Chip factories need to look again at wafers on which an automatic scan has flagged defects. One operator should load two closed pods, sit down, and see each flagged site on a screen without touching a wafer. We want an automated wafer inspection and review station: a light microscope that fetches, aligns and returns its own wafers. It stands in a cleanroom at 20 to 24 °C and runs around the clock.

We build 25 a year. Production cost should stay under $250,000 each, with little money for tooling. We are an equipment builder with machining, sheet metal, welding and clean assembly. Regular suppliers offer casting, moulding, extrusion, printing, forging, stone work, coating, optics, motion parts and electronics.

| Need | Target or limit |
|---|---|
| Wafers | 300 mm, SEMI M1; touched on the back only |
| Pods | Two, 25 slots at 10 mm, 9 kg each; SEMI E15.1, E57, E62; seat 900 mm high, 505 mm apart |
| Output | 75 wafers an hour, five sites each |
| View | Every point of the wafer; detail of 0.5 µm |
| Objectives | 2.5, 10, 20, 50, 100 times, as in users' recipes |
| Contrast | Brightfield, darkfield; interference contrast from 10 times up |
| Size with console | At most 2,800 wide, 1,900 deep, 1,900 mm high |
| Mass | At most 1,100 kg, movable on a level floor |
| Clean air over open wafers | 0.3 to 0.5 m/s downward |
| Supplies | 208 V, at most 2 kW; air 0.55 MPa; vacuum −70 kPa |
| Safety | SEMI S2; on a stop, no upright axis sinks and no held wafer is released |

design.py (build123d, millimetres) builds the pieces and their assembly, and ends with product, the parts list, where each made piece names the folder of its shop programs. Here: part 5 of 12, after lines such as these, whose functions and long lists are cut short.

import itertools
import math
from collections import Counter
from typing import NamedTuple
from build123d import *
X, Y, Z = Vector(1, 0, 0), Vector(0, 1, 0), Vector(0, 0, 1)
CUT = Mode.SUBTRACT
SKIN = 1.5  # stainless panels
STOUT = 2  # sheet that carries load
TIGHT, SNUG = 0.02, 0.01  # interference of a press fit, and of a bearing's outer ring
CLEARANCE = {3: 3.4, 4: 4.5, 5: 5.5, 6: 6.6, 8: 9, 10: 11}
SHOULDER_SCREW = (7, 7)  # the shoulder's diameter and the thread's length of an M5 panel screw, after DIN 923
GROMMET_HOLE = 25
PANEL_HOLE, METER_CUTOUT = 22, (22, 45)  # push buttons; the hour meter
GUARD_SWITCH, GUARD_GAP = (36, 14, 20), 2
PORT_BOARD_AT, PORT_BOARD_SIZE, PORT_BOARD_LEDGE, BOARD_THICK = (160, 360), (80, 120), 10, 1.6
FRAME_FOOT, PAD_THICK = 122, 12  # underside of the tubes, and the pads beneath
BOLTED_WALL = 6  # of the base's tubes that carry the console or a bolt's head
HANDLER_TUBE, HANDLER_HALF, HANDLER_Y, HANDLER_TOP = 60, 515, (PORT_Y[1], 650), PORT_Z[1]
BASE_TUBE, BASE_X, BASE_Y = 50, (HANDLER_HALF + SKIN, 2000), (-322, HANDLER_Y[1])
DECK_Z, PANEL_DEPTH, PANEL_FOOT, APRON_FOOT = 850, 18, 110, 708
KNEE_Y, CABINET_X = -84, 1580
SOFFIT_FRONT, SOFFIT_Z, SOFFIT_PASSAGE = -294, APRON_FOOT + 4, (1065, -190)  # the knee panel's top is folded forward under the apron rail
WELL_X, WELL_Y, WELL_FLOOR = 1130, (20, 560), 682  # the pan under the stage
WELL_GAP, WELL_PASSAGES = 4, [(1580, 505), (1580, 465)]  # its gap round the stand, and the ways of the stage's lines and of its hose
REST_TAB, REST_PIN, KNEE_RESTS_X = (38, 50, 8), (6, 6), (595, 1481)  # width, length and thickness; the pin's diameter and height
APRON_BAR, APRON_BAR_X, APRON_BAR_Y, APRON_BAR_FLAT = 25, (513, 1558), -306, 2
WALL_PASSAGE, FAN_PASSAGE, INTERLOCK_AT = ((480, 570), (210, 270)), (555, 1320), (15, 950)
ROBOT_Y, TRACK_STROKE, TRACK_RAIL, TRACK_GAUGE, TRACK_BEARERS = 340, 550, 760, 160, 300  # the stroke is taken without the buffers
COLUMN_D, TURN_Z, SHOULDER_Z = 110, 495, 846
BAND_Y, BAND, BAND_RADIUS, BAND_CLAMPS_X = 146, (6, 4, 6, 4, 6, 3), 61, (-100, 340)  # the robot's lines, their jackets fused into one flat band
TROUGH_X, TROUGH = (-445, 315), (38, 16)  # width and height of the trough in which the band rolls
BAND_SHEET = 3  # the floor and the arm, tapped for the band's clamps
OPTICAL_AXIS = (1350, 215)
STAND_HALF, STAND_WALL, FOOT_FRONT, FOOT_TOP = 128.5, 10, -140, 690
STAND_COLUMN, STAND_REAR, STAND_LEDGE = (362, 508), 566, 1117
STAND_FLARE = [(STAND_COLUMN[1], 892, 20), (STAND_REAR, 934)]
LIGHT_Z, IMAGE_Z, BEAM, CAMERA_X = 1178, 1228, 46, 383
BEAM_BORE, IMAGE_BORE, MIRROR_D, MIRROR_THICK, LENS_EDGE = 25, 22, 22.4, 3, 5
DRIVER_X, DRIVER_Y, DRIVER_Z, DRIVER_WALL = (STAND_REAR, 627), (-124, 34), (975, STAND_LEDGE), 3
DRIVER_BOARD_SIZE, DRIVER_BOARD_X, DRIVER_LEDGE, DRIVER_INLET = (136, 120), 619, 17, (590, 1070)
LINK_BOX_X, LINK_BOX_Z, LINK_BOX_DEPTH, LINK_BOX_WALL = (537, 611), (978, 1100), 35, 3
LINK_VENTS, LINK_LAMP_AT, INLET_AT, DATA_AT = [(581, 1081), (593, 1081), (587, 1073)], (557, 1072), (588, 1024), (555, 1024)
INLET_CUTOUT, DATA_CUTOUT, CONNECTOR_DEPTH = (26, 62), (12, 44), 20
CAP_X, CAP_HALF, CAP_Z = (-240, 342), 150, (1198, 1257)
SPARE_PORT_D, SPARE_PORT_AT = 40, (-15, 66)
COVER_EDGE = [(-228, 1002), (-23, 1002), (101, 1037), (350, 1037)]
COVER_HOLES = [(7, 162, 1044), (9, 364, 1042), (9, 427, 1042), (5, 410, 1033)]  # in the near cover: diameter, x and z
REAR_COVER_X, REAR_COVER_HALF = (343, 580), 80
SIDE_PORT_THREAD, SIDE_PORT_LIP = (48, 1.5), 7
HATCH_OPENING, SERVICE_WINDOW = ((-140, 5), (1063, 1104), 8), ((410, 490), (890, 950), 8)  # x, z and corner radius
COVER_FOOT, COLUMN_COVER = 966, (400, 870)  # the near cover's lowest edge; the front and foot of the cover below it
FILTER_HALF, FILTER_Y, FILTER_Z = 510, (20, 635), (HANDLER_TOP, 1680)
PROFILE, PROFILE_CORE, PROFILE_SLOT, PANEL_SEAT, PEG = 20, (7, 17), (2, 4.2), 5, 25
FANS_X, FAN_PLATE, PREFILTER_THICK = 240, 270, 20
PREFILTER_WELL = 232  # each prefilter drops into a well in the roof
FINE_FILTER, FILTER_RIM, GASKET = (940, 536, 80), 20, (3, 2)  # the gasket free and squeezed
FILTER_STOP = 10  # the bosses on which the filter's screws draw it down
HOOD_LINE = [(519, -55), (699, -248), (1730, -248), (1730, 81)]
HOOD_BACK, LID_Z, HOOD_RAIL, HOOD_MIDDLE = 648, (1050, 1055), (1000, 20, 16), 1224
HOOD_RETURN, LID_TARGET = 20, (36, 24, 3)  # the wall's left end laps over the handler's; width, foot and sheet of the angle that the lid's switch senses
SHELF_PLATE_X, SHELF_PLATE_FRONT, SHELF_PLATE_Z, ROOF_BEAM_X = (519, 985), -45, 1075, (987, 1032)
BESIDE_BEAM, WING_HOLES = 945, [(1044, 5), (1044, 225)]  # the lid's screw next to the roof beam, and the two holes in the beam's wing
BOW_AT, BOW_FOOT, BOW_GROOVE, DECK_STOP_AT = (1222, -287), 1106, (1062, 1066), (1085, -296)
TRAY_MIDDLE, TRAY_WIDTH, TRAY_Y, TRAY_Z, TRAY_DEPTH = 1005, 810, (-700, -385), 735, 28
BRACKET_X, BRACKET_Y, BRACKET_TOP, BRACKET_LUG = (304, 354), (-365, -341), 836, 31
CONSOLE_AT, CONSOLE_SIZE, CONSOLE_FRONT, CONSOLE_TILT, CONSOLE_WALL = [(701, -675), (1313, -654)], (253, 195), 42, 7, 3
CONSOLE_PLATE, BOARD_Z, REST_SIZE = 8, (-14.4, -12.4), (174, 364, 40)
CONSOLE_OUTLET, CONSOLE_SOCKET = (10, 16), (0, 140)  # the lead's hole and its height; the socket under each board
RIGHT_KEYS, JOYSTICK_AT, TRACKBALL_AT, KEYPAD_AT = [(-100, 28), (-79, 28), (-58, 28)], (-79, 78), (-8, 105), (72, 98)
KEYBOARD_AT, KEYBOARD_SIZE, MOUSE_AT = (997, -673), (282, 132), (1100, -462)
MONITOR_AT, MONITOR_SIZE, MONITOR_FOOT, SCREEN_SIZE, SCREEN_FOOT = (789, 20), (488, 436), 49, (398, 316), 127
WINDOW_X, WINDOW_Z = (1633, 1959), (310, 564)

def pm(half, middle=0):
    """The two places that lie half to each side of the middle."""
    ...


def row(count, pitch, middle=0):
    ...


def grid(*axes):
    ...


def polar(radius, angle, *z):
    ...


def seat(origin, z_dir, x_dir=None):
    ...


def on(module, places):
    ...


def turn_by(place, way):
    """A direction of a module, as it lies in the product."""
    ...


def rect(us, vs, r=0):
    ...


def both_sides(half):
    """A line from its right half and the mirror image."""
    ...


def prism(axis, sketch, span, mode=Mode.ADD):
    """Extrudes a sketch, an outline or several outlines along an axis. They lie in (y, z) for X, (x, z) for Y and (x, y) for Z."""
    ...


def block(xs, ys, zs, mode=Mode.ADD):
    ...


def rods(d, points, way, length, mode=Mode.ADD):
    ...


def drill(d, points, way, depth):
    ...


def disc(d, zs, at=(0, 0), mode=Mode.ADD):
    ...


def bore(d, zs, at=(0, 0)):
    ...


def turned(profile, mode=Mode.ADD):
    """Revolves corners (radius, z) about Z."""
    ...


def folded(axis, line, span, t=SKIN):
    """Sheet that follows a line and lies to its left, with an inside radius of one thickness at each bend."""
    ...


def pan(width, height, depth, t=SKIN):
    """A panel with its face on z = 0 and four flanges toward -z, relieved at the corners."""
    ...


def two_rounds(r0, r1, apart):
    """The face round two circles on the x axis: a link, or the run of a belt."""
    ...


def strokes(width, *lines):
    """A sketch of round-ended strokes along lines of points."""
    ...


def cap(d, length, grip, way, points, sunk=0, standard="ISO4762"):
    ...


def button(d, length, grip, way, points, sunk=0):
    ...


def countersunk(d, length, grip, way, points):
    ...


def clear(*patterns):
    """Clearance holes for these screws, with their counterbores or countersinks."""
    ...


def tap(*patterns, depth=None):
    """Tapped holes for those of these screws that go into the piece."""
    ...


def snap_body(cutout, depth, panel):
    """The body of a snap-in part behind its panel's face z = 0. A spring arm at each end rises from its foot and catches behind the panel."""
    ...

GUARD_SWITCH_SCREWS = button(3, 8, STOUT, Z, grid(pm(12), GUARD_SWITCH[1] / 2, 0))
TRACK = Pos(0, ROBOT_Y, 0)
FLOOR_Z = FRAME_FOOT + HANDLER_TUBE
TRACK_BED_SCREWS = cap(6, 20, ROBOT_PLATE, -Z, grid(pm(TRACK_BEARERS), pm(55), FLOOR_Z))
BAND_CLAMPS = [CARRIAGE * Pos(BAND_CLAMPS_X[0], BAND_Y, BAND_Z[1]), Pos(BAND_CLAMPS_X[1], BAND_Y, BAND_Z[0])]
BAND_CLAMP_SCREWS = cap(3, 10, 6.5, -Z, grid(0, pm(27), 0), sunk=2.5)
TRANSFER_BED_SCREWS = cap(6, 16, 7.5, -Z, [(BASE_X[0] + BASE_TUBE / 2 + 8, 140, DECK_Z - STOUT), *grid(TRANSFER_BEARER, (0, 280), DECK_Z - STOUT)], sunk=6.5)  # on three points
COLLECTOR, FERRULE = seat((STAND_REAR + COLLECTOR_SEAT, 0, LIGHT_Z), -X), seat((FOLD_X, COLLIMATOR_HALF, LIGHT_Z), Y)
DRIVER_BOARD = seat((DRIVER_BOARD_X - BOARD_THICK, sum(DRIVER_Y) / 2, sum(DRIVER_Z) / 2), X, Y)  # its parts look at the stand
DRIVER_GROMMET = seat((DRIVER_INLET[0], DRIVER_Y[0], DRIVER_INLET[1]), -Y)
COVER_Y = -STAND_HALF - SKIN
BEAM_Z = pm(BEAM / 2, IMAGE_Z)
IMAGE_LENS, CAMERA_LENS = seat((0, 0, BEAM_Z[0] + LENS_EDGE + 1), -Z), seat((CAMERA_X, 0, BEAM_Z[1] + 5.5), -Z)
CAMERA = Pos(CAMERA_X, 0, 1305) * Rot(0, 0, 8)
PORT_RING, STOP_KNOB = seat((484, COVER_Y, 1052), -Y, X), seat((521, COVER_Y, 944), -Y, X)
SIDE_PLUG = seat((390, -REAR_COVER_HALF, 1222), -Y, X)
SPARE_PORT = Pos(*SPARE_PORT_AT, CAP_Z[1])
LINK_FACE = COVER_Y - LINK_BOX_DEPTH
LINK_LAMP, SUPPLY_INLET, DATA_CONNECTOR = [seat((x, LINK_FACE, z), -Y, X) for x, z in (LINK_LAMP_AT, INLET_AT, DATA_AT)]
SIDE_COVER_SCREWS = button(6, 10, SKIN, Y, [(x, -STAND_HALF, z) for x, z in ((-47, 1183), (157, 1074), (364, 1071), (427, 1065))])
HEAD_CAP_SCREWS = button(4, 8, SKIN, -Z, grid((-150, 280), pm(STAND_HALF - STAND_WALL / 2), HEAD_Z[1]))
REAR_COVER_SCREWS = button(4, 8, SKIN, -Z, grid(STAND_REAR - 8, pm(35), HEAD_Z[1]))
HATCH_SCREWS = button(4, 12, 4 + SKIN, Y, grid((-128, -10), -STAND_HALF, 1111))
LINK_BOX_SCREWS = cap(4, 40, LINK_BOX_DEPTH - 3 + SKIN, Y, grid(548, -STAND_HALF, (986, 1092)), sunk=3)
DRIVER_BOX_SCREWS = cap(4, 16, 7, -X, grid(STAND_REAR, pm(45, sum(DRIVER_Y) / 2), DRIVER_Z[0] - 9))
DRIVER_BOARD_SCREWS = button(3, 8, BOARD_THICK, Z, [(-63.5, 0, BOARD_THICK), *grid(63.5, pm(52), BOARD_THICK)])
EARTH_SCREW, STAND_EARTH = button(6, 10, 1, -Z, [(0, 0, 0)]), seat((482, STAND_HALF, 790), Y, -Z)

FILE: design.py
def make_camera_tube():
    """Its lens throws the image on the camera's chips, 0.39 times as large. It ends in a C mount: 25.4 across, 32 threads an inch."""
    with BuildPart() as tube:
        low, high = BEAM_Z[1], CAMERA.position.Z
        foot = [(BEAM_BORE / 2, low - 7), (15, low - 7), (15, low - 2.3), (13.9, low - 2.3), (13.9, low)]
        mount = [(12, high), (12, high + 1.2), (12.7, high + 1.2), (12.7, high + 4), (10, high + 4)]
        turned([*foot, (21, low), (21, high), *mount, (10, CAMERA_LENS.position.Z), (BEAM_BORE / 2, CAMERA_LENS.position.Z)])
    return tube.part


def make_camera_mount():
    with BuildPart() as mount:
        turned([(12.7, 0), (22, 0), (22, 10), (33, 13), (33, 24), (0, 24), (0, 17.5), (12.7, 17.5)])
    return mount.part


def make_camera():
    with BuildPart() as camera:
        prism(Z, rect(pm(35), pm(36), 6), (24, 150))
        chamfer(camera.edges().group_by(Axis.Z)[-1], 3)
        block((-35, -34), pm(26), (34, 140), CUT)  # switch panel
        rods(5, grid(-34, pm(12), (50, 70, 90)), -X, 2)
        prism(Z, rect((-29, 14), pm(24), 3), (150, 153))  # the socket plate and its plugs
        prism(Z, rect((-28, -12), pm(18), 4), (153, 196))
        rods(13, [(4, -8, 153)], Z, 30)
        rods(6, [(4, -8, 183)], Z, 16)
        add(make_camera_mount())
    return camera.part


# ---- Microscope covers


def side_cover():
    """The near side's sheet: low beside the turret, raised over the stage, with a ledge behind the head."""
    ledge = (REAR_COVER_X[0] - 6, STAND_REAR + 10)
    edge = [*COVER_EDGE, (COVER_EDGE[-1][0], COVER_FOOT), (ledge[1], COVER_FOOT), (ledge[1], STAND_LEDGE - 4)]
    prism(Y, edge + [(ledge[0] - 2, STAND_LEDGE - 4), (ledge[0] - 2, 1250), (COVER_EDGE[0][0], 1250)], (COVER_Y, -STAND_HALF))
    folded(X, [(-REAR_COVER_HALF - 1, STAND_LEDGE + 3), (COVER_Y, STAND_LEDGE + 3), (COVER_Y, STAND_LEDGE - 10)], ledge)
    clear(SIDE_COVER_SCREWS)


def make_near_side_cover():
    with BuildPart() as cover:
        side_cover()
        for d, x, z in COVER_HOLES:
            drill(d, [(x, COVER_Y, z)], Y, SKIN)
        prism(Y, rect(*HATCH_OPENING), (COVER_Y, -STAND_HALF), CUT)
        drill(SIDE_PORT_THREAD[0] + 1, [PORT_RING.position], Y, SKIN)
        clear(HATCH_SCREWS, LINK_BOX_SCREWS)
    return cover.part


def make_far_side_cover():
    with BuildPart() as cover:
        side_cover()
        mirror(about=Plane.XZ, mode=Mode.REPLACE)
    return cover.part


def make_edge_trim():
    with BuildPart() as trim:
        prism(Y, [(x, z - 0.8) for x, z in COVER_EDGE] + [(x, z + 3) for x, z in reversed(COVER_EDGE)], pm(SKIN / 2 + 0.8))
        prism(Y, COVER_EDGE + [(x, z + 4) for x, z in reversed(COVER_EDGE)], pm(SKIN / 2), CUT)
    return trim.part


def make_head_cap():
    with BuildPart() as hood:
        (left, right), (low, top), relief = CAP_X, CAP_Z, 2 * SKIN + 0.5
        folded(X, [(CAP_HALF, low), (CAP_HALF, top), (-CAP_HALF, top), (-CAP_HALF, low)], (left + relief, right))
        folded(Y, [(left + 10, top), (left, top), (left, 1074)], pm(CAP_HALF - relief))
        folded(Z, [(left + 42, CAP_HALF), (left, CAP_HALF), (left, -CAP_HALF), (left + 42, -CAP_HALF)], (1074, low - 0.5))
        drill(SPARE_PORT_D, [SPARE_PORT.position], -Z, SKIN)
        clear(HEAD_CAP_SCREWS)
    return hood.part


def make_spare_port_plate():
    with BuildPart() as plate:
        prism(Z, rect((-84, 38), pm(36), 30), (0, 5))
        bore(SPARE_PORT_D + 1, (0, 5))
    return plate.part


def make_spare_port_plug():
    """The bead of its thin skirt snaps in under the head's cap, or behind the side port's lip."""
    with BuildPart() as plug:
        r = SPARE_PORT_D / 2
        skirt = [(r - 1.6, 9), (r - 1.6, -5), (r - 0.6, -5), (r + 0.35, -2.4), (r + 0.35, -SKIN - 0.1), (r - 0.1, -SKIN - 0.1), (r - 0.1, 1), (r + 0.35, 1), (r + 0.35, 5)]
        turned([(0, 9), *skirt, (24, 5), (24, 9), (32, 9), (32, 15, 2), (0, 15)])
    return plug.part


def make_rear_cover():
    with BuildPart() as cover:
        half, low, top = REAR_COVER_HALF, STAND_LEDGE + 0.5, CAP_Z[1]
        folded(X, [(half, low), (half, top), (-half, top), (-half, low)], REAR_COVER_X)
        bore(44, CAP_Z, (CAMERA_X, 0))
        drill(25, [SIDE_PLUG.position], Y, SKIN)
        drill(28, [FERRULE.position], Y, half)
        clear(REAR_COVER_SCREWS)
    return cover.part


def make_side_plug():
    with BuildPart() as plug:
        turned([(0, 0), (11.2, 0), (11.2, -7), (12.2, -7), (12.9, -SKIN - 0.1), (12.4, -SKIN - 0.1), (12.4, 0), (15.5, 0), (15.5, 2.5, 2), (0, 2.5)])
    return plug.part


def make_turret_hatch():
    """Shuts the opening through which the prism is turned or changed, and detent and index sensor are set."""
    with BuildPart() as hatch:
        block((-150, 11), (COVER_Y - 6, COVER_Y), (1058, 1133))
        prism(Y, rect((-134, -4), (1050, 1118), 2), (COVER_Y - 6, COVER_Y - 4), CUT)
        prism(Y, [rect(pm(3, x), (1062, 1072), 2) for x in (-116, -24)], (COVER_Y - 4, COVER_Y), CUT)
        clear(HATCH_SCREWS)
    return hatch.part


def make_side_port_ring():
    """Screws through the cover into the stand's wall. The head's leads are caught through it, and handed on into the driver box."""
    with BuildPart() as ring:
        r, thread_r, lip, foot = SPARE_PORT_D / 2, SIDE_PORT_THREAD[0] / 2, SIDE_PORT_LIP, -SKIN - STAND_WALL
        outside = [(thread_r, foot), (thread_r, -3), (thread_r - 1, -3), (thread_r - 1, 0), (35, 0), (35, 18)]
        plug_seat = [(32.5, 18), (32.5, lip + 8.5), (24.5, lip + 8.5), (24.5, lip + 5), (r + 0.5, lip + 5), (r + 0.5, lip), (r, lip), (r, lip - SKIN)]
        turned([*outside, *plug_seat, (r + 1, lip - SKIN), (r + 1, foot)])
    return ring.part


def make_column_cover():
    """Lies over the window to the focus drive's leads. The clamp knob holds it, and its top edge butts on the side cover."""
    with BuildPart() as cover:
        (front, foot), back = COLUMN_COVER, STAND_COLUMN[1]
        prism(Y, [(front, foot, 4), (back, foot, 4), *STAND_FLARE, (STAND_REAR, COVER_FOOT), (front, COVER_FOOT)], (COVER_Y, -STAND_HALF))
        drill(CLEARANCE[6], [STOP_KNOB.position], Y, SKIN)
    return cover.part


def make_clamp_knob():
    with BuildPart() as knob:
        turned([(0, -10), (3, -10), (3, 0), (6, 0), (6, 8), (12, 8), (12, 18, 2), (0, 18)])
    return knob.part


def make_link_box():
    """Takes the microscope's supply and data line. It is open at the back, where its rim lies on the side cover and, past that, on the driver box."""
    with BuildPart() as box:
        (left, right), (low, high), wall = LINK_BOX_X, LINK_BOX_Z, LINK_BOX_WALL
        (boss, under), (_, over) = [(p.X + 7, p.Z + side * 7) for (p, _), side in zip(LINK_BOX_SCREWS.spots, (1, -1))]
        prism(Y, rect(LINK_BOX_X, LINK_BOX_Z, 3), (LINK_FACE, DRIVER_Y[0]))
        block((left, STAND_REAR + 10.5), (COVER_Y, DRIVER_Y[0]), LINK_BOX_Z, CUT)
        room = [(boss, low + wall, 5), (right - wall, low + wall, 5), (right - wall, high - wall, 5), (boss, high - wall, 5)]
        prism(Y, room + [(boss, over, 3), (left + wall, over, 5), (left + wall, under, 5), (boss, under, 3)], (LINK_FACE + wall, DRIVER_Y[0]), CUT)
        cutouts = [rect(pm(width / 2, x), pm(length / 2, z), 3) for (x, z), (width, length) in ((INLET_AT, INLET_CUTOUT), (DATA_AT, DATA_CUTOUT))]
        prism(Y, cutouts, (LINK_FACE, LINK_FACE + wall), CUT)
        drill(7, [(x, LINK_FACE, z) for x, z in LINK_VENTS], Y, wall)
        drill(10, [LINK_LAMP.position], Y, wall)
        clear(LINK_BOX_SCREWS)
    return box.part


def make_supply_inlet():
    """With its rocker switch and fuse drawer, and its plug in place"""
    with BuildPart() as inlet:
        snap_body(INLET_CUTOUT, CONNECTOR_DEPTH, LINK_BOX_WALL)
        prism(Z, rect(pm(15), pm(34), 3), (0, 4))
        prism(X, [(12, 4), (28, 4), (28, 7), (20, 5), (12, 5)], pm(7))
        block(pm(10), (-6, 5), (3.5, 4), CUT)
        prism(Z, rect(pm(11), (-31, -11), 4), (4, 34))
    return inlet.part


def make_data_connector():
    """A D socket of 25 poles, with its hooded plug in place"""
    with BuildPart() as connector:
        snap_body(DATA_CUTOUT, CONNECTOR_DEPTH, LINK_BOX_WALL)
        prism(X, both_sides([(28.5, 0), (28.5, 16), (12.5, 38)]), pm(9))
    return connector.part


def make_driver_box():
    """Open toward the stand, over the window of the head's leads; the board lies on two ledges, and its trunk comes in from the link box."""
    with BuildPart() as box:
        (face, back), (near, far), (low, high), wall = DRIVER_X, DRIVER_Y, DRIVER_Z, DRIVER_WALL
        prism(X, rect(DRIVER_Y, DRIVER_Z, 3), DRIVER_X)
        prism(X, rect(DRIVER_Y, (low - 17, high), 3), (face, face + DRIVER_BOX_SCREWS.grip))
        prism(X, rect((near + wall, far - wall), (low + wall, high - wall), 11), (face, DRIVER_BOARD_X), CUT)
        prism(X, rect((near + wall + DRIVER_LEDGE, far - wall - DRIVER_LEDGE), (low + wall, high - wall), 11), (face, back - wall), CUT)
        drill(CONSOLE_OUTLET[0], [DRIVER_GROMMET.position], Y, wall)
        clear(DRIVER_BOX_SCREWS)
        tap(DRIVER_BOARD_SCREWS.at(DRIVER_BOARD), depth=back - DRIVER_BOARD_X)
    return box.part


def make_driver_board():
    with BuildPart() as board:
        block(*[pm(size / 2) for size in DRIVER_BOARD_SIZE], (0, BOARD_THICK))
        drill(3.2, [p for p, _ in DRIVER_BOARD_SCREWS.spots], -Z, BOARD_THICK)
    return board.part


# ======================================================================================================================
# Handler skins and fan filter unit
# ======================================================================================================================
HANDLER_POST_X = HANDLER_HALF - HANDLER_TUBE / 2
HANDLER_POST_Y = (HANDLER_Y[0] + HANDLER_TUBE / 2, HANDLER_Y[1] - HANDLER_TUBE / 2)
HANDLER_INSIDE_X, HANDLER_INSIDE_Y = pm(HANDLER_HALF - HANDLER_TUBE), (HANDLER_Y[0] + HANDLER_TUBE, HANDLER_Y[1] - HANDLER_TUBE)
BASE_LOW, BASE_HIGH = FRAME_FOOT + BASE_TUBE / 2, DECK_Z - STOUT - BASE_TUBE / 2
REAR_PANELS = [Pos(x, 0, 0) for x in pm(HANDLER_HALF / 2)]
FANS = [Pos(x, sum(FILTER_Y) / 2, FILTER_Z[1] - PROFILE_SLOT[1] - PREFILTER_THICK) for x in pm(FANS_X)]
CLEATS = [Pos(0, FILTER_Y[0] + PROFILE, FILTER_Z[0]), Pos(0, FILTER_Y[1] - PROFILE, FILTER_Z[0]) * Rot(0, 0, 180)]
FILTER_BOX = [pm(FILTER_HALF), FILTER_Y, FILTER_Z]
PROFILE_LENGTHS = [high - low - 2 * PROFILE for low, high in FILTER_BOX]
FILTER_PANELS = [length + 2 * PANEL_SEAT for length in PROFILE_LENGTHS]


def at_corner(ends, along=2):
    """A corner of the filter housing (0 or 1 for each axis), with its three axes pointing inward and z along the given one."""
    ways = [axis * (-1) ** end for axis, end in zip((X, Y, Z), ends)]
    z_dir = ways.pop(along)
    return seat([span[end] for span, end in zip(FILTER_BOX, ends)], z_dir, ways[z_dir.cross(ways[0]).dot(ways[1]) < 0])


LEFT_WALL_SCREWS = button(4, 6, SKIN, X, grid(-HANDLER_HALF, HANDLER_POST_Y, (380, 1140)))
RIGHT_WALL_SCREWS = button(4, 6, SKIN, -X, grid(HANDLER_HALF, HANDLER_POST_Y, 1300))
REAR_PANEL_SCREWS = button(4, 6, SKIN, -Y, grid(pm(HANDLER_HALF / 2 - 18), HANDLER_Y[1], (400, 1180)))
FRAME_BOLTS = cap(8, 16, BOLTED_WALL + SKIN, -X, grid(HANDLER_HALF, HANDLER_POST_Y[0], (BASE_LOW, BASE_HIGH)) + grid(HANDLER_HALF, HANDLER_POST_Y[1], (BASE_LOW + 45, 700)), sunk=BASE_TUBE)
GRID_SCREWS = button(4, 6, STOUT, Y, grid((0, HANDLER_POST_X), HANDLER_INSIDE_Y[1], (785, 810)))
CLEAT_SCREWS = cap(5, 16, 10, -Z, grid(pm(380), 7.5, 0), sunk=10)
FILTER_HOUSING_SCREWS = button(4, 30, PROFILE, Y, grid(pm(326) + pm(426), 0, PROFILE / 2))
FOOT_PROFILES = [at_corner((0, 0, 0), 0), at_corner((1, 1, 0), 0)]
FOOT_PROFILE_SCREWS = FILTER_HOUSING_SCREWS.at(FOOT_PROFILES[0].inverse() * CLEATS[0])  # both are drilled alike; the rear one takes the outer two
FILTER_SCREWS = cap(5, 16, STOUT + GASKET[1] + 5, -Z, grid(pm(FINE_FILTER[0] / 2 + 10), pm(200, sum(HANDLER_Y) / 2), FILTER_Z[0]))
FILTER_STOPS = [p + Z * STOUT for p, _ in FILTER_SCREWS.spots]
FAN_SCREWS = button(4, 30, PREFILTER_THICK + STOUT, -Z, grid(pm(124), pm(124), 0))
INTERLOCKS = [seat((x, HANDLER_Y[1] - 1, INTERLOCK_AT[1]), -Y) for x in pm(INTERLOCK_AT[0])]
EARTH_POINT = seat((HANDLER_POST_X, HANDLER_INSIDE_Y[1], 340), -Y, -Z)


def make_handler_floor():
    """Slotted for the downflow, except under the track and the band's trough."""
    with BuildPart() as floor:
        zs = (FLOOR_Z, FLOOR_Z + BAND_SHEET)
        block(pm(HANDLER_INSIDE_X[1] - 1), (HANDLER_INSIDE_Y[0] + 1, HANDLER_INSIDE_Y[1] - 1), zs)
        prism(Z, [rect(pm(45, x), pm(6, y)) for x in row(8, 108) for y in row(6, 24, 165) + row(6, 24, 510) if abs(y - ROBOT_Y - BAND_Y) > TROUGH[0] / 2], zs, CUT)
        clear(TRACK_BED_SCREWS.at(TRACK))
        tap(BAND_CLAMP_SCREWS.at(TRACK * BAND_CLAMPS[1]))
    return floor.part


def make_grid_shelf():
    with BuildPart() as shelf:
        front, back = ROBOT_Y + COLUMN_D / 2 + 8, HANDLER_INSIDE_Y[1]
        folded(X, [(back, 772), (back, DECK_Z), (front, DECK_Z), (front, DECK_Z - 30)], (-20, HANDLER_HALF - 10), STOUT)
        prism(Z, [rect(pm(12, x), pm(22, y)) for x in row(16, 30, 245) for y in row(3, 56, (front + back) / 2)], (DECK_Z - STOUT, DECK_Z), CUT)
        clear(GRID_SCREWS)
    return shelf.part


def make_handler_left_wall():
    with BuildPart() as wall:
        block((-HANDLER_HALF - SKIN, -HANDLER_HALF), HANDLER_Y, (PANEL_FOOT, HANDLER_TOP))
        clear(LEFT_WALL_SCREWS)
    return wall.part


def make_handler_right_wall():
    with BuildPart() as wall:
        xs = (HANDLER_HALF, HANDLER_HALF + SKIN)
        block(xs, HANDLER_Y, (PANEL_FOOT, HANDLER_TOP))
        prism(X, [rect((HANDLER_INSIDE_Y[0], 425), (880, 1000), 10), rect(*WALL_PASSAGE, 10)], xs, CUT)  # for wafers and for cables
        drill(GROMMET_HOLE, [(xs[0], *FAN_PASSAGE)], X, SKIN)
        clear(RIGHT_WALL_SCREWS, FRAME_BOLTS, LEDGE_SCREWS)
    return wall.part


def make_wall_grommet():
    with BuildPart() as grommet:
        def rim(out):
            return rect(*[(low - out, high + out) for low, high in WALL_PASSAGE], 10 + out)

        inside, outside = HANDLER_HALF, HANDLER_HALF + SKIN
        prism(X, rim(0), (inside, outside))
        for xs in ((inside - 2, inside), (outside, outside + 2)):
            prism(X, rim(4), xs)
        prism(X, rim(-2), (inside - 2, outside + 2), CUT)
    return grommet.part


def make_earth_lug():
    with BuildPart() as lug:
        prism(Z, two_rounds(6, 3, 14), (0, EARTH_SCREW.grip))
        rods(6, [(11, 0, 3.2)], X, 10)
        clear(EARTH_SCREW)
    return lug.part


def make_handler_rear_panel():
    with BuildPart() as panel:
        block(pm(HANDLER_HALF / 2 - 1), (HANDLER_Y[1], HANDLER_Y[1] + SKIN), (PANEL_FOOT, HANDLER_TOP))
        clear(REAR_PANEL_SCREWS)
    return panel.part


def make_filter_cleat():
    with BuildPart() as cleat:
        block(pm(445), (0, 15), (0, PROFILE))
        clear(CLEAT_SCREWS)
        tap(FILTER_HOUSING_SCREWS)
    return cleat.part


def make_filter_frame(foot, thickness):
    """The seat on the frame's headers, or the gasket between it and the filter."""
    with BuildPart() as frame:
        (width, depth, _), middle, zs = FINE_FILTER, sum(FILTER_Y) / 2, (foot, foot + thickness)
        prism(Z, rect(pm(FILTER_HALF - PROFILE - 0.3), pm(depth / 2 + 4, middle), 3), zs)
        prism(Z, rect(pm(width / 2 - FILTER_RIM), pm(depth / 2 - FILTER_RIM, middle), 5), zs, CUT)
        clear(FILTER_SCREWS)
    return frame.part


def make_filter_seat():
    return make_filter_frame(FILTER_Z[0], STOUT)

def make_filter_gasket():
    with BuildPart() as gasket:
        add(make_filter_frame(FILTER_Z[0] + STOUT, GASKET[0]))
        drill(FILTER_STOP + 1, FILTER_STOPS, Z, GASKET[0])
    return gasket.part


def make_fine_filter():
    with BuildPart() as pack:
        width, depth, height = FINE_FILTER
        ys, foot = pm(depth / 2, sum(FILTER_Y) / 2), FILTER_Z[0] + STOUT + GASKET[1]
        block(pm(width / 2), ys, (foot, foot + height))
        block(pm(FILTER_HALF - PROFILE - 0.3), ys, (foot, FILTER_Z[0] + FILTER_SCREWS.grip))
        rods(FILTER_STOP, FILTER_STOPS, Z, GASKET[1])
        for z in (foot, foot + height - 4):
            block(pm(width / 2 - FILTER_RIM), (ys[0] + FILTER_RIM, ys[1] - FILTER_RIM), (z, z + 4), CUT)
        clear(FILTER_SCREWS)
    return pack.part


def make_filter_corner():
    with BuildPart() as corner:
        block((0, PROFILE), (0, PROFILE), (0, PROFILE))
        core = (PROFILE_CORE[0] - TIGHT, PROFILE_CORE[1] + TIGHT)
        for axis in (X, Y, Z):
            prism(axis, rect(core, core, 1), (PROFILE, PROFILE + PEG))
    return corner.part


def make_filter_profile(length):
    with BuildPart() as profile:
        zs, mouth = (PROFILE, PROFILE + length), (PROFILE - PANEL_SEAT, PROFILE)
        prism(Z, rect((0, PROFILE), (0, PROFILE), 0.8), zs)
        prism(Z, [rect(PROFILE_CORE, PROFILE_CORE, 1), rect(mouth, PROFILE_SLOT), rect(PROFILE_SLOT, mouth)], zs, CUT)
    return profile.part


def make_filter_foot_profile():
    with BuildPart() as profile:
        add(make_filter_profile(PROFILE_LENGTHS[0]))
        clear(FOOT_PROFILE_SCREWS)
    return profile.part


def filter_wall(axis, end):
    """The inner face of one of the housing's panels, with z pointing outward."""
    middle = [sum(span) / 2 for span in FILTER_BOX]
    middle[axis] = FILTER_BOX[axis][end] + (-1) ** end * PROFILE_SLOT[1]
    return seat(middle, (X, Y, Z)[axis] * -((-1) ** end), Y if axis == 0 else X)


def make_filter_panel(width, height):
    with BuildPart() as panel:
        w, h, notch = width / 2 - 0.3, height / 2, PANEL_SEAT + 0.3
        prism(Z, both_sides([(w - notch, -h), (w - notch, notch - h), (w, notch - h), (w, h - notch), (w - notch, h - notch), (w - notch, h)]), (0, STOUT))
    return panel.part


def make_filter_front_panel():
    with BuildPart() as panel:
        add(make_filter_panel(FILTER_PANELS[0], FILTER_PANELS[2]))
        bore(9, (0, STOUT), (434, 0))  # pressure tap
    return panel.part


FAN_SOCKET = filter_wall(0, 1) * Pos(150, 28, STOUT)
FAN_SOCKET_SCREWS = button(3, 8, STOUT, Z, grid(pm(55), 0, 0))


def make_filter_right_panel():
    with BuildPart() as panel:
        add(make_filter_panel(FILTER_PANELS[1], FILTER_PANELS[2]))
        socket = filter_wall(0, 1).inverse() * FAN_SOCKET
        drill(24, [socket.position], -Z, STOUT)
        clear(FAN_SOCKET_SCREWS.at(socket))
    return panel.part


def make_fan_socket():
    with BuildPart() as socket:
        prism(Z, rect(pm(65), pm(22), 4), (0, FAN_SOCKET_SCREWS.length - FAN_SOCKET_SCREWS.grip))
        prism(Z, rect(pm(42), pm(18), 5), (0, 22))
        prism(Z, rect(pm(36), pm(12), 3), (12, 22), CUT)
        tap(FAN_SOCKET_SCREWS)
    return socket.part


def make_filter_roof():
    with BuildPart() as roof:
        add(make_filter_panel(FILTER_PANELS[0], FILTER_PANELS[1]))
        prism(Z, [rect(pm(PREFILTER_WELL / 2, x), pm(PREFILTER_WELL / 2), 7) for x in pm(FANS_X)], (0, STOUT), CUT)  # air inlets
        clear(FAN_SCREWS.at(*on(filter_wall(2, 1).inverse(), FANS)))
    return roof.part


def make_fan_collar():
    """The fan is drawn up against it; its inside is the prefilter's well."""
    with BuildPart() as collar:
        prism(Z, rect(pm(FAN_PLATE / 2), pm(FAN_PLATE / 2), 4), (0, PREFILTER_THICK))
        prism(Z, rect(pm(PREFILTER_WELL / 2), pm(PREFILTER_WELL / 2), 7), (0, PREFILTER_THICK), CUT)
        clear(FAN_SCREWS)
    return collar.part


def make_prefilter():
    """Lies on the fan's plate and lifts out from above."""
    with BuildPart() as pad:
        half = PREFILTER_WELL / 2 - 1
        prism(Z, rect(pm(half), pm(half), 7), (0, PREFILTER_THICK))
        block(pm(half - 10), pm(half - 10), (0, 8), CUT)
    return pad.part


def make_fan_case():
    with BuildPart() as case:
        block(pm(FAN_PLATE / 2), pm(FAN_PLATE / 2), (-3, 0))
        rods(14, grid(pm(124), pm(124), 0), -Z, 104)
        block(pm(FAN_PLATE / 2), pm(FAN_PLATE / 2), (-107, -104))
        disc(80, (-104, -55))
        for ring in row(7, 10, 41):  # the inlet and its finger guard
            turned(rect(pm(4, ring), (-3, 0)), CUT)
        prism(Z, [rect(pm(80), pm(1.5)), rect(pm(1.5), pm(80))], (-3, 0))
        tap(FAN_SCREWS)
    return case.part


def make_fan_wheel():
    with BuildPart() as wheel:
        turned([(0, -54.95), (40.05, -54.95), (40.05, -84), (112, -84), (112, -81), (46, -81), (46, -49, 8), (0, -49)])
        turned(rect((76, 112), (-9, -6)))
        prism(Z, [[polar(78, a), polar(110, a - 34), polar(110, a - 31), polar(80, a + 2)] for a in row(7, 360 / 7)], (-81, -9))
    return wheel.part


# ======================================================================================================================
# Base skins and hood
# ======================================================================================================================
FRONT_Y, SKIN_TOP = BASE_Y[0] - PANEL_DEPTH, DECK_Z - STOUT - 0.5
BASE_LEFT, BASE_RIGHT = BASE_X[0] + BASE_TUBE / 2, BASE_X[1] - BASE_TUBE / 2
BASE_FRONT, BASE_BACK, BASE_MIDDLE = BASE_Y[0] + BASE_TUBE / 2, BASE_Y[1] - BASE_TUBE / 2, sum(BASE_X) / 2


class Panel(NamedTuple):
    """A pan that lies against the frame with its flanges. Two shoulder screws hold its top; its foot stands on the pins of its rests."""

    out: Vector
    face: float
    across: tuple
    zs: tuple
    screw_inset: float
    rests_at: tuple = ()

    @property
    def size(self):
        return self.across[1] - self.across[0], self.zs[1] - self.zs[0]

    @property
    def place(self):
        u, z = sum(self.across) / 2, sum(self.zs) / 2
        return seat((u, self.face, z) if self.out.Y else (self.face, u, z), self.out, Z.cross(self.out))

    @property
    def screws(self):
        return cap(5, PANEL_DEPTH + SHOULDER_SCREW[1], PANEL_DEPTH, -Z, grid(pm(self.size[0] / 2 - self.screw_inset), self.size[1] / 2 - 12, -PANEL_DEPTH), standard="shoulder")

    @property
    def rests(self):
        return [self.place * seat((u, -self.size[1] / 2, 0), Y, X) for u in self.rests_at]


APRON = Panel(-Y, FRONT_Y, (522, CABINET_X - 1), (APRON_FOOT, SKIN_TOP), 84)
CABINET_FRONT = Panel(-Y, FRONT_Y, (CABINET_X + 3, BASE_X[1] - 2), (PANEL_FOOT, SKIN_TOP), 61, pm(140))
CABINET_SIDE = Panel(-X, CABINET_X - PANEL_DEPTH, (FRONT_Y, KNEE_Y - 4), (PANEL_FOOT, 680), 90, (-80,))
BASE_END = Panel(X, BASE_X[1] + PANEL_DEPTH, (FRONT_Y, BASE_Y[1]), (PANEL_FOOT, SKIN_TOP), 150, (0,))
KNEE_RESTS = [Pos(x, KNEE_Y - SKIN, PANEL_FOOT) for x in KNEE_RESTS_X]
PANEL_RESTS = KNEE_RESTS + CABINET_FRONT.rests + CABINET_SIDE.rests + BASE_END.rests
BASE_REAR_WIDTH = (BASE_X[1] - BASE_X[0]) / 2
BASE_REAR_PANELS = [Pos(x, 0, 0) for x in pm(BASE_REAR_WIDTH / 2, BASE_MIDDLE)]
HOOD_FRONT = HOOD_LINE[1][1]
HOOD_RAILS = [Pos(HOOD_MIDDLE, HOOD_FRONT + SKIN, LID_Z[0]), Pos(HOOD_MIDDLE, HOOD_BACK - SKIN, LID_Z[0]) * Rot(0, 0, 180)]
LID_LEFT, LID_HEAD, LID_SEAM = ROOF_BEAM_X[0] + 3, OPTICAL_AXIS[0] - 232, ROOF_BEAM_X[1]
LID_BEARERS = [Pos(HOOD_LINE[-1][0] - SKIN, y, LID_Z[0]) for y in pm(OPTICAL_AXIS[1] - HOOD_LINE[-1][1] + HOOD_RAIL[1] / 2, OPTICAL_AXIS[1])]
LID_SWITCH = seat((1075, HOOD_LINE[-1][1] - HOOD_RAIL[1], LID_Z[0] - HOOD_RAIL[2]), -Z, -X)  # hangs under the bearer and looks forward
LID_TARGET_SEAT = Pos(LID_SWITCH.position.X, LID_SWITCH.position.Y - GUARD_GAP, LID_Z[0])
DECK_STOP = Pos(*DECK_STOP_AT, DECK_Z)
MONITOR_PASSAGE = (580, 530)  # through the monitor plate and the deck
BASE_INTERLOCKS = [seat((x, BASE_Y[1] - 1, 640), -Y) for x in pm(INTERLOCK_AT[0] - 3, BASE_MIDDLE)]

KNEE_PANEL_SCREWS = button(4, 8, SKIN, Z, grid(pm(330, (BASE_X[0] + CABINET_X) / 2), SOFFIT_FRONT + 9, SOFFIT_Z))
PANEL_REST_SCREW = cap(5, 16, 11, Z, [(0, 38, FRAME_FOOT - PANEL_FOOT)], sunk=9)
BASE_REAR_SCREWS = button(4, 6, SKIN, -Y, grid(pm(BASE_REAR_WIDTH / 2 - 14), BASE_Y[1], (220, 760)))
DECK_SCREWS = button(4, 8, STOUT, -Z, grid((745, 937, 1282, 1321, 1513, 1681, 1740), (BASE_FRONT - 2,), DECK_Z - STOUT) + grid((600, 1800), BASE_BACK, DECK_Z - STOUT) + [(1966, -61, DECK_Z - STOUT)])
HOOD_FOOT_SCREWS = [button(4, 8, SKIN + STOUT, -Z, grid(pm(280, HOOD_MIDDLE), y, DECK_Z - STOUT)) for y in (KNEE_Y + 12, BASE_BACK - 10)]
HOOD_RAIL_SCREWS = button(4, 8, SKIN, Y, grid(row(6, 191.5), 0, -HOOD_RAIL[2] / 2))
HOOD_WALL_SCREWS = [HOOD_RAIL_SCREWS._replace(spots=[HOOD_RAIL_SCREWS.spots[k] for k in used]).at(rail) for rail, used in zip(HOOD_RAILS, (range(6), (0, 3, 5)))]
LID_SCREWS = button(4, 12, LID_Z[1] - LID_Z[0], -Z, grid(sorted([*row(4, 307), BESIDE_BEAM - HOOD_MIDDLE]), HOOD_RAIL[1] / 2, 0))
REAR_LID_SCREWS = LID_SCREWS._replace(spots=LID_SCREWS.spots[:1] + LID_SCREWS.spots[2:4]).at(HOOD_RAILS[1])
CORNER_LID_SCREWS, FRONT_LID_SCREWS = [LID_SCREWS._replace(spots=spots).at(HOOD_RAILS[0]) for spots in (LID_SCREWS.spots[:2], LID_SCREWS.spots[2:])]
LID_BEARER_SCREW = button(4, 12, SKIN, -X, [(0, 0, -HOOD_RAIL[2] / 2)])
LID_TARGET_SCREWS = button(4, 12, LID_Z[1] - LID_Z[0], -Z, grid(pm(10), 7 - LID_TARGET[1], 0))
ROOF_BEAM_ENDS = grid(pm(12, sum(ROOF_BEAM_X) / 2), (HOOD_FRONT + 12, HOOD_BACK - 12), LID_Z[0])
ROOF_BEAM_SCREWS = button(4, 30, 22.5, -Z, ROOF_BEAM_ENDS + [(sum(ROOF_BEAM_X) / 2, at.position.Y, LID_Z[0]) for at in LID_BEARERS], sunk=2.5)
LEDGE_SCREWS = cap(5, 16, 8 + SKIN, -X, grid(HANDLER_HALF, HANDLER_POST_Y, SHELF_PLATE_Z - 12), sunk=12)
SHELF_PLATE_SCREWS = button(4, 8, STOUT, -Z, grid((BASE_X[0] + 11, SHELF_PLATE_X[1] - 9), (140, 580), SHELF_PLATE_Z - STOUT))
BOW_POST_SCREWS = cap(8, 16, BOLTED_WALL, Z, [(0, 0, DECK_Z - STOUT)], sunk=BASE_TUBE)
BOW_STUD = (12, 20)  # thread and length


def make_deck():
    with BuildPart() as deck:
        zs = (DECK_Z - STOUT, DECK_Z)
        block(BASE_X, (FRONT_Y, BASE_Y[1]), zs)
        front, back = WELL_Y
        prism(Z, [(WELL_X, front, 5), (1912, front), (1912, -32, 3), (1987, -32, 3), (1987, back, 5), (WELL_X, back, 5)], zs, CUT)
        prism(Z, rect((660, 1015), (105, 295), 10), zs, CUT)  # under the transfer bed
        prism(Z, rect(pm(22, BOW_AT[0]), pm(17, BOW_AT[1]), 6), zs, CUT)
        bore(PANEL_HOLE + 0.3, zs, DECK_STOP_AT)
        bore(GROMMET_HOLE, zs, MONITOR_PASSAGE)
        clear(DECK_SCREWS, TRANSFER_BED_SCREWS, *HOOD_FOOT_SCREWS)
    return deck.part


def make_stage_well():
    """Stitch-welded under the deck, it carries the hood down to the stand's foot without touching it.
    Hands and the bay's warm air stay out, and the hood's clean air leaves through the gap."""
    with BuildPart() as well:
        t, top, right = SKIN, DECK_Z - STOUT, HOOD_LINE[-1][0]
        left, front, back, relief = WELL_X - 3 * t, WELL_Y[0] - 3 * t, WELL_Y[1] + 3 * t, 2 * t + 0.5
        folded(Y, [(left, top), (left, WELL_FLOOR), (right, WELL_FLOOR), (right, DECK_Z + 2.5)], (WELL_Y[0] + 0.5, WELL_Y[1] - 0.5), t)
        folded(X, [(front, top), (front, WELL_FLOOR), (back, WELL_FLOOR), (back, top)], (left + relief, right - relief), t)
        block((OPTICAL_AXIS[0] + FOOT_FRONT - WELL_GAP, right), pm(STAND_HALF + WELL_GAP, OPTICAL_AXIS[1]), (WELL_FLOOR, LID_Z[0]), CUT)
        drill(GROMMET_HOLE, [(*at, WELL_FLOOR) for at in WELL_PASSAGES], Z, t)
    return well.part


def make_panel_rest():
    """Screwed under a sill; built about the lower edge of the panel's face."""
    with BuildPart() as rest:
        (width, length, thick), (d, height) = REST_TAB, REST_PIN
        prism(Z, rect(pm(width / 2), (-1, length), 3), (-thick, 0))
        prism(Z, [(-width / 2, 26), (width / 2, 26), (width / 2, length, 3), (-width / 2, length, 3)], (0, FRAME_FOOT - PANEL_FOOT))
        disc(d, (0, height), (0, PANEL_DEPTH / 2 + 2))
        clear(PANEL_REST_SCREW)
    return rest.part


def pin_holes(rests):
    for at in rests:
        drill(REST_PIN[0] + 0.5, [(at * Pos(0, PANEL_DEPTH / 2 + 2, 0)).position], turn_by(at, Z), SKIN)


def make_hung_panel(panel):
    with BuildPart() as sheet:
        pan(*panel.size, PANEL_DEPTH)
        drill(SHOULDER_SCREW[0] + 0.5, [p for p, _ in panel.screws.spots], Z, PANEL_DEPTH)
        pin_holes(on(panel.place.inverse(), panel.rests))
    return sheet.part


def make_apron():
    with BuildPart() as apron:
        add(make_hung_panel(APRON))
        drill(18, [p for p, _ in BRACKET_SCREWS.mirrored(X).at(APRON.place.inverse() * TRAY).spots], Z, PANEL_DEPTH)
    return apron.part


def make_cabinet_front_panel():
    with BuildPart() as panel:
        add(make_hung_panel(CABINET_FRONT))
        x, _, z = CABINET_FRONT.place.position
        prism(Z, rect([u - x for u in WINDOW_X], [v - z for v in WINDOW_Z], 2), (-SKIN, 0), CUT)
    return panel.part


def make_knee_panel():
    """Shuts the knee room off from the machine: its soffit is screwed under the apron rail, and turns down onto the cabinet's side panel."""
    with BuildPart() as panel:
        left, right, face, relief = HANDLER_HALF - 5, CABINET_X - PANEL_DEPTH - 4, KNEE_Y - SKIN, 2 * SKIN + 0.5
        folded(Z, [(right, KNEE_Y), (left, KNEE_Y), (left, -198)], (PANEL_FOOT + relief, SOFFIT_Z - relief))
        folded(X, [(face, PANEL_FOOT + 10), (face, PANEL_FOOT), (face + PANEL_DEPTH, PANEL_FOOT)], (BASE_X[0] + 4, right))
        folded(X, [(KNEE_Y, SOFFIT_Z - 10), (KNEE_Y, SOFFIT_Z), (SOFFIT_FRONT, SOFFIT_Z)], (BASE_X[0] + 4, right))
        folded(Y, [(CABINET_X - 1, CABINET_SIDE.zs[1] + 1), (CABINET_X - 1, SOFFIT_Z), (right - 10, SOFFIT_Z)], (SOFFIT_FRONT, KNEE_Y - relief))
        prism(Z, strokes(18, grid(BOW_AT[0], (BOW_AT[1], SOFFIT_FRONT - 5))), (SOFFIT_Z - SKIN, SOFFIT_Z), CUT)  # lets the key up to the bow post's screw
        bore(GROMMET_HOLE, (SOFFIT_Z - SKIN, SOFFIT_Z), SOFFIT_PASSAGE)
        pin_holes(KNEE_RESTS)
        clear(KNEE_PANEL_SCREWS)
    return panel.part


def make_base_rear_panel():
    with BuildPart() as panel:
        ys = (BASE_Y[1], BASE_Y[1] + SKIN)
        block(pm(BASE_REAR_WIDTH / 2 - 1), ys, (PANEL_FOOT, SKIN_TOP))
        prism(Y, [rect(pm(50, x), pm(3, z)) for x in row(4, 120) for z in row(5, 16, 260) + row(5, 16, 700)], ys, CUT)
        clear(BASE_REAR_SCREWS)
    return panel.part


def hood_wall(line, rail, screws):
    """A wall along a line, with a foot flange under its long side that reaches to a tube of the frame."""
    reach = abs(screws.spots[0][0].Y - rail.position.Y) + 9
    folded(Z, line, (DECK_Z + 2 * SKIN + 0.5, LID_Z[0]))
    with BuildPart(mode=Mode.PRIVATE) as flange:
        folded(X, [(-SKIN, DECK_Z - LID_Z[0] + 10), (-SKIN, DECK_Z - LID_Z[0]), (reach, DECK_Z - LID_Z[0])], pm(HOOD_RAIL[0] / 2))
    add(rail * flange.part)
    clear(screws, *HOOD_WALL_SCREWS, LID_BEARER_SCREW.at(*LID_BEARERS))


def make_hood_front():
    with BuildPart() as wall:
        hood_wall([(HOOD_LINE[0][0], HANDLER_Y[0] + HOOD_RETURN), *HOOD_LINE], HOOD_RAILS[0], HOOD_FOOT_SCREWS[0])
    return wall.part


def make_hood_back():
    with BuildPart() as wall:
        (left, _), (right, near) = HOOD_LINE[0], HOOD_LINE[-1]
        hood_wall([(right, 2 * OPTICAL_AXIS[1] - near), (right, HOOD_BACK), (left, HOOD_BACK)], HOOD_RAILS[1], HOOD_FOOT_SCREWS[1])
    return wall.part


def make_hood_rail():
    with BuildPart() as rail:
        length, depth, height = HOOD_RAIL
        block(pm(length / 2), (0, depth), (-height, 0))
        tap(HOOD_RAIL_SCREWS, LID_SCREWS, ROOF_BEAM_SCREWS.at(*[at.inverse() for at in HOOD_RAILS]))
    return rail.part


def make_lid_bearer():
    """Runs from the hood's end wall to the roof beam, under the inner edge of a lid."""
    with BuildPart() as bearer:
        home = LID_BEARERS[0].inverse()
        block((LID_LEFT - LID_BEARERS[0].position.X, 0), pm(HOOD_RAIL[1] / 2), (-HOOD_RAIL[2], 0))
        clear(GUARD_SWITCH_SCREWS._replace(sunk=HOOD_RAIL[2] - STOUT).at(home * LID_SWITCH))
        tap(LID_BEARER_SCREW, ROOF_BEAM_SCREWS.at(home))
    return bearer.part


def make_front_lid():
    """The way to chuck, objectives and exchange arm: with its three screws out it slides forward and to the right, and lifts off."""
    with BuildPart() as lid:
        left, head, seam = LID_SEAM + 1, LID_HEAD + 1, LID_BEARERS[0].position.Y - 2
        prism(Z, [(left, HOOD_FRONT), *HOOD_LINE[2:], (head, HOOD_LINE[-1][1]), (head, seam, 4), (left, seam, 4)], LID_Z)
        prism(Z, [rect(pm(3.5, x), pm(16, y), 3) for field in (1440, 1530, 1610) for x in row(3, 15, field) for y in row(5, 40, -120)], LID_Z, CUT)
        clear(FRONT_LID_SCREWS, LID_TARGET_SCREWS.at(LID_TARGET_SEAT))
    return lid.part


def make_lid_target():
    """Hangs from the lid on two locked screws, in front of the switch: if it ever came off, it would fall away and stop the machine."""
    with BuildPart() as target:
        width, foot, sheet = LID_TARGET
        folded(X, [(0, -HOOD_RAIL[2] - GUARD_SWITCH[2]), (0, 0), (-foot, 0)], pm(width / 2), sheet)
        tap(LID_TARGET_SCREWS)
    return target.part


def make_rear_lid():
    """It stays in place: it passes under the roof beam to the hood's slanted corner, and lies on both bearers."""
    with BuildPart() as lid:
        (right, near), seam, back = HOOD_LINE[-1], LID_BEARERS[0].position.Y, SHELF_PLATE_FRONT + 6
        far = 2 * OPTICAL_AXIS[1] - near
        corner = [(LID_LEFT, back, 4), (HOOD_LINE[0][0], back), *HOOD_LINE[:2], (LID_SEAM, HOOD_FRONT), (LID_SEAM, seam, 4)]
        prism(Z, [*corner, (LID_HEAD, seam), (LID_HEAD, far, 4), (right, far), (right, HOOD_BACK), (LID_LEFT, HOOD_BACK)], LID_Z)
        clear(REAR_LID_SCREWS, CORNER_LID_SCREWS, ROOF_BEAM_SCREWS)
    return lid.part


def make_roof_beam():
    with BuildPart() as beam:
        left, right = ROOF_BEAM_X
        block(ROOF_BEAM_X, (HOOD_FRONT + 4, HOOD_BACK), (LID_Z[1], SHELF_PLATE_Z))
        wing = [(right, -60), (right, -40, 6.5), (right + 18, -40), (right + 49, 200), (right + 49, 275), (right, 275, 6.5), (right, HOOD_BACK)]
        ledge = [(left, HOOD_BACK), (left, HOOD_BACK - 8, 6.5), (left - 20, HOOD_BACK - 8), (left - 20, SHELF_PLATE_FRONT + 8), (left, SHELF_PLATE_FRONT + 8, 6.5), (left, -60)]
        prism(Z, wing + ledge, (LID_Z[1], SHELF_PLATE_Z - STOUT))
        for at in WING_HOLES:
            bore(9, (LID_Z[1], SHELF_PLATE_Z), at)
        clear(ROOF_BEAM_SCREWS)
        tap(SHELF_PLATE_SCREWS)
    return beam.part


def make_ledge():
    with BuildPart() as ledge:
        block((BASE_X[0], BASE_X[0] + 20), (SHELF_PLATE_FRONT + 7, HOOD_BACK - 8), (SHELF_PLATE_Z - STOUT - 20, SHELF_PLATE_Z - STOUT))
        clear(LEDGE_SCREWS)
        tap(SHELF_PLATE_SCREWS)
    return ledge.part


def make_monitor_plate():
    with BuildPart() as plate:
        folded(X, [(HOOD_BACK, LID_Z[0] + 0.5), (HOOD_BACK, SHELF_PLATE_Z), (SHELF_PLATE_FRONT, SHELF_PLATE_Z), (SHELF_PLATE_FRONT, LID_Z[1] + 0.5)], SHELF_PLATE_X, STOUT)
        drill(GROMMET_HOLE, [(*MONITOR_PASSAGE, SHELF_PLATE_Z)], -Z, STOUT)
        clear(SHELF_PLATE_SCREWS)
    return plate.part


def make_bow_post():
    with BuildPart() as post:
        disc(30, (DECK_Z - STOUT, BOW_FOOT))
        turned(rect((13, 15), BOW_GROOVE), CUT)
        r, top = BOW_STUD[0] / 2, BOW_FOOT + BOW_STUD[1]
        turned([(0, BOW_FOOT), (r - 1.3, BOW_FOOT), (r - 1.3, BOW_FOOT + 3), (r, BOW_FOOT + 3), (r, top - 1), (r - 1, top), (0, top)])
        tap(BOW_POST_SCREWS)
    return post.part


def make_bow():
    """Sweeps from its post back over the microscope's head."""
    with BuildPart() as bow:
        upper = [(-14, 1154), (60, 1200), (200, 1250), (340, 1274), (470, 1280), (640, 1270)]
        lower = [(640, 1263), (470, 1266), (340, 1259), (200, 1222), (90, 1165), (16, BOW_FOOT)]
        with BuildSketch() as side:
            with BuildLine():
                Spline(*upper)
                Line(upper[-1], lower[0])
                Spline(*lower)
                Polyline(lower[-1], (upper[0][0], BOW_FOOT), upper[0])
            make_face()
        prism(X, side.sketch, pm(12.5))
        bore(BOW_STUD[0], (BOW_FOOT, BOW_FOOT + BOW_STUD[1] + 6))
    return bow.part


# ======================================================================================================================
# Console. Datums: the tray's middle on the floor; the middle of each console's front edge on the tray
# ======================================================================================================================
TRAY = Pos(TRAY_MIDDLE, 0, 0)
TRAY_TOP = Pos(TRAY_MIDDLE, sum(TRAY_Y) / 2, TRAY_Z)
CONSOLES = [Pos(*at, TRAY_Z) for at in CONSOLE_AT]
CONSOLE_TOP = Pos(0, 0, CONSOLE_FRONT) * Rot(CONSOLE_TILT, 0, 0)
CONSOLE_BOARD = CONSOLE_TOP * Pos(0, 0, BOARD_Z[0])
CONSOLE_GROMMET = seat((0, CONSOLE_SIZE[1], CONSOLE_OUTLET[1]), Y)
LOOSE_PLUGS = [seat(at, way, Y) for at, way in (((838, -400, 572), X * 0.7 - Z), ((1105, -400, 424), -Z), ((1186, -400, 585), -X * 0.45 - Z))]
MONITOR = Pos(*MONITOR_AT, SHELF_PLATE_Z)
MOUSE = Pos(*MOUSE_AT, TRAY_Z) * Rot(0, 0, -38)
APRON_RAIL_Z = SOFFIT_Z + BASE_TUBE / 2
SPACER_LENGTH = BASE_Y[0] - BRACKET_Y[1]
APRON_BAR_SEATS = grid(pm(400, sum(APRON_BAR_X) / 2), APRON_BAR_Y, APRON_RAIL_Z - BASE_TUBE / 2 - SPACER_LENGTH)


def on_console(k, spots):
    return [CONSOLES[k] * CONSOLE_TOP * Pos(*at, 0) for at in spots]


JOYSTICK = on_console(1, [JOYSTICK_AT])[0]
BRACKET_SCREWS = countersunk(6, 50, BASE_Y[0] - BRACKET_Y[0], Y, grid(BRACKET_X[0] + 13, BASE_Y[0], (APRON_RAIL_Z + 6, 813)))
LEFT_BRACKET_SCREWS = BRACKET_SCREWS._replace(spots=BRACKET_SCREWS.mirrored(X).spots[2:])
APRON_BAR_SCREWS = countersunk(6, 50, SPACER_LENGTH + APRON_BAR - 2 * APRON_BAR_FLAT, Z, [(x, y, z + SPACER_LENGTH) for x, y, z in APRON_BAR_SEATS])
TRAY_SCREWS = button(4, 8, STOUT, -Z, grid(pm(sum(BRACKET_X) / 2), 110, -STOUT))
CONSOLE_PLATE_SCREWS = cap(6, 20, 12, Z, grid(0, (-78, 42), 0), sunk=26)  # up through bracket and tray
OVER_BRACKETS = [TRAY_TOP * Pos(x, 0, 0) for x in pm(sum(BRACKET_X) / 2)]
CONSOLE_SHELL_SCREWS = cap(4, 20, CONSOLE_PLATE, Z, grid(pm(117), (10, 185), CONSOLE_PLATE), standard="WOOD")
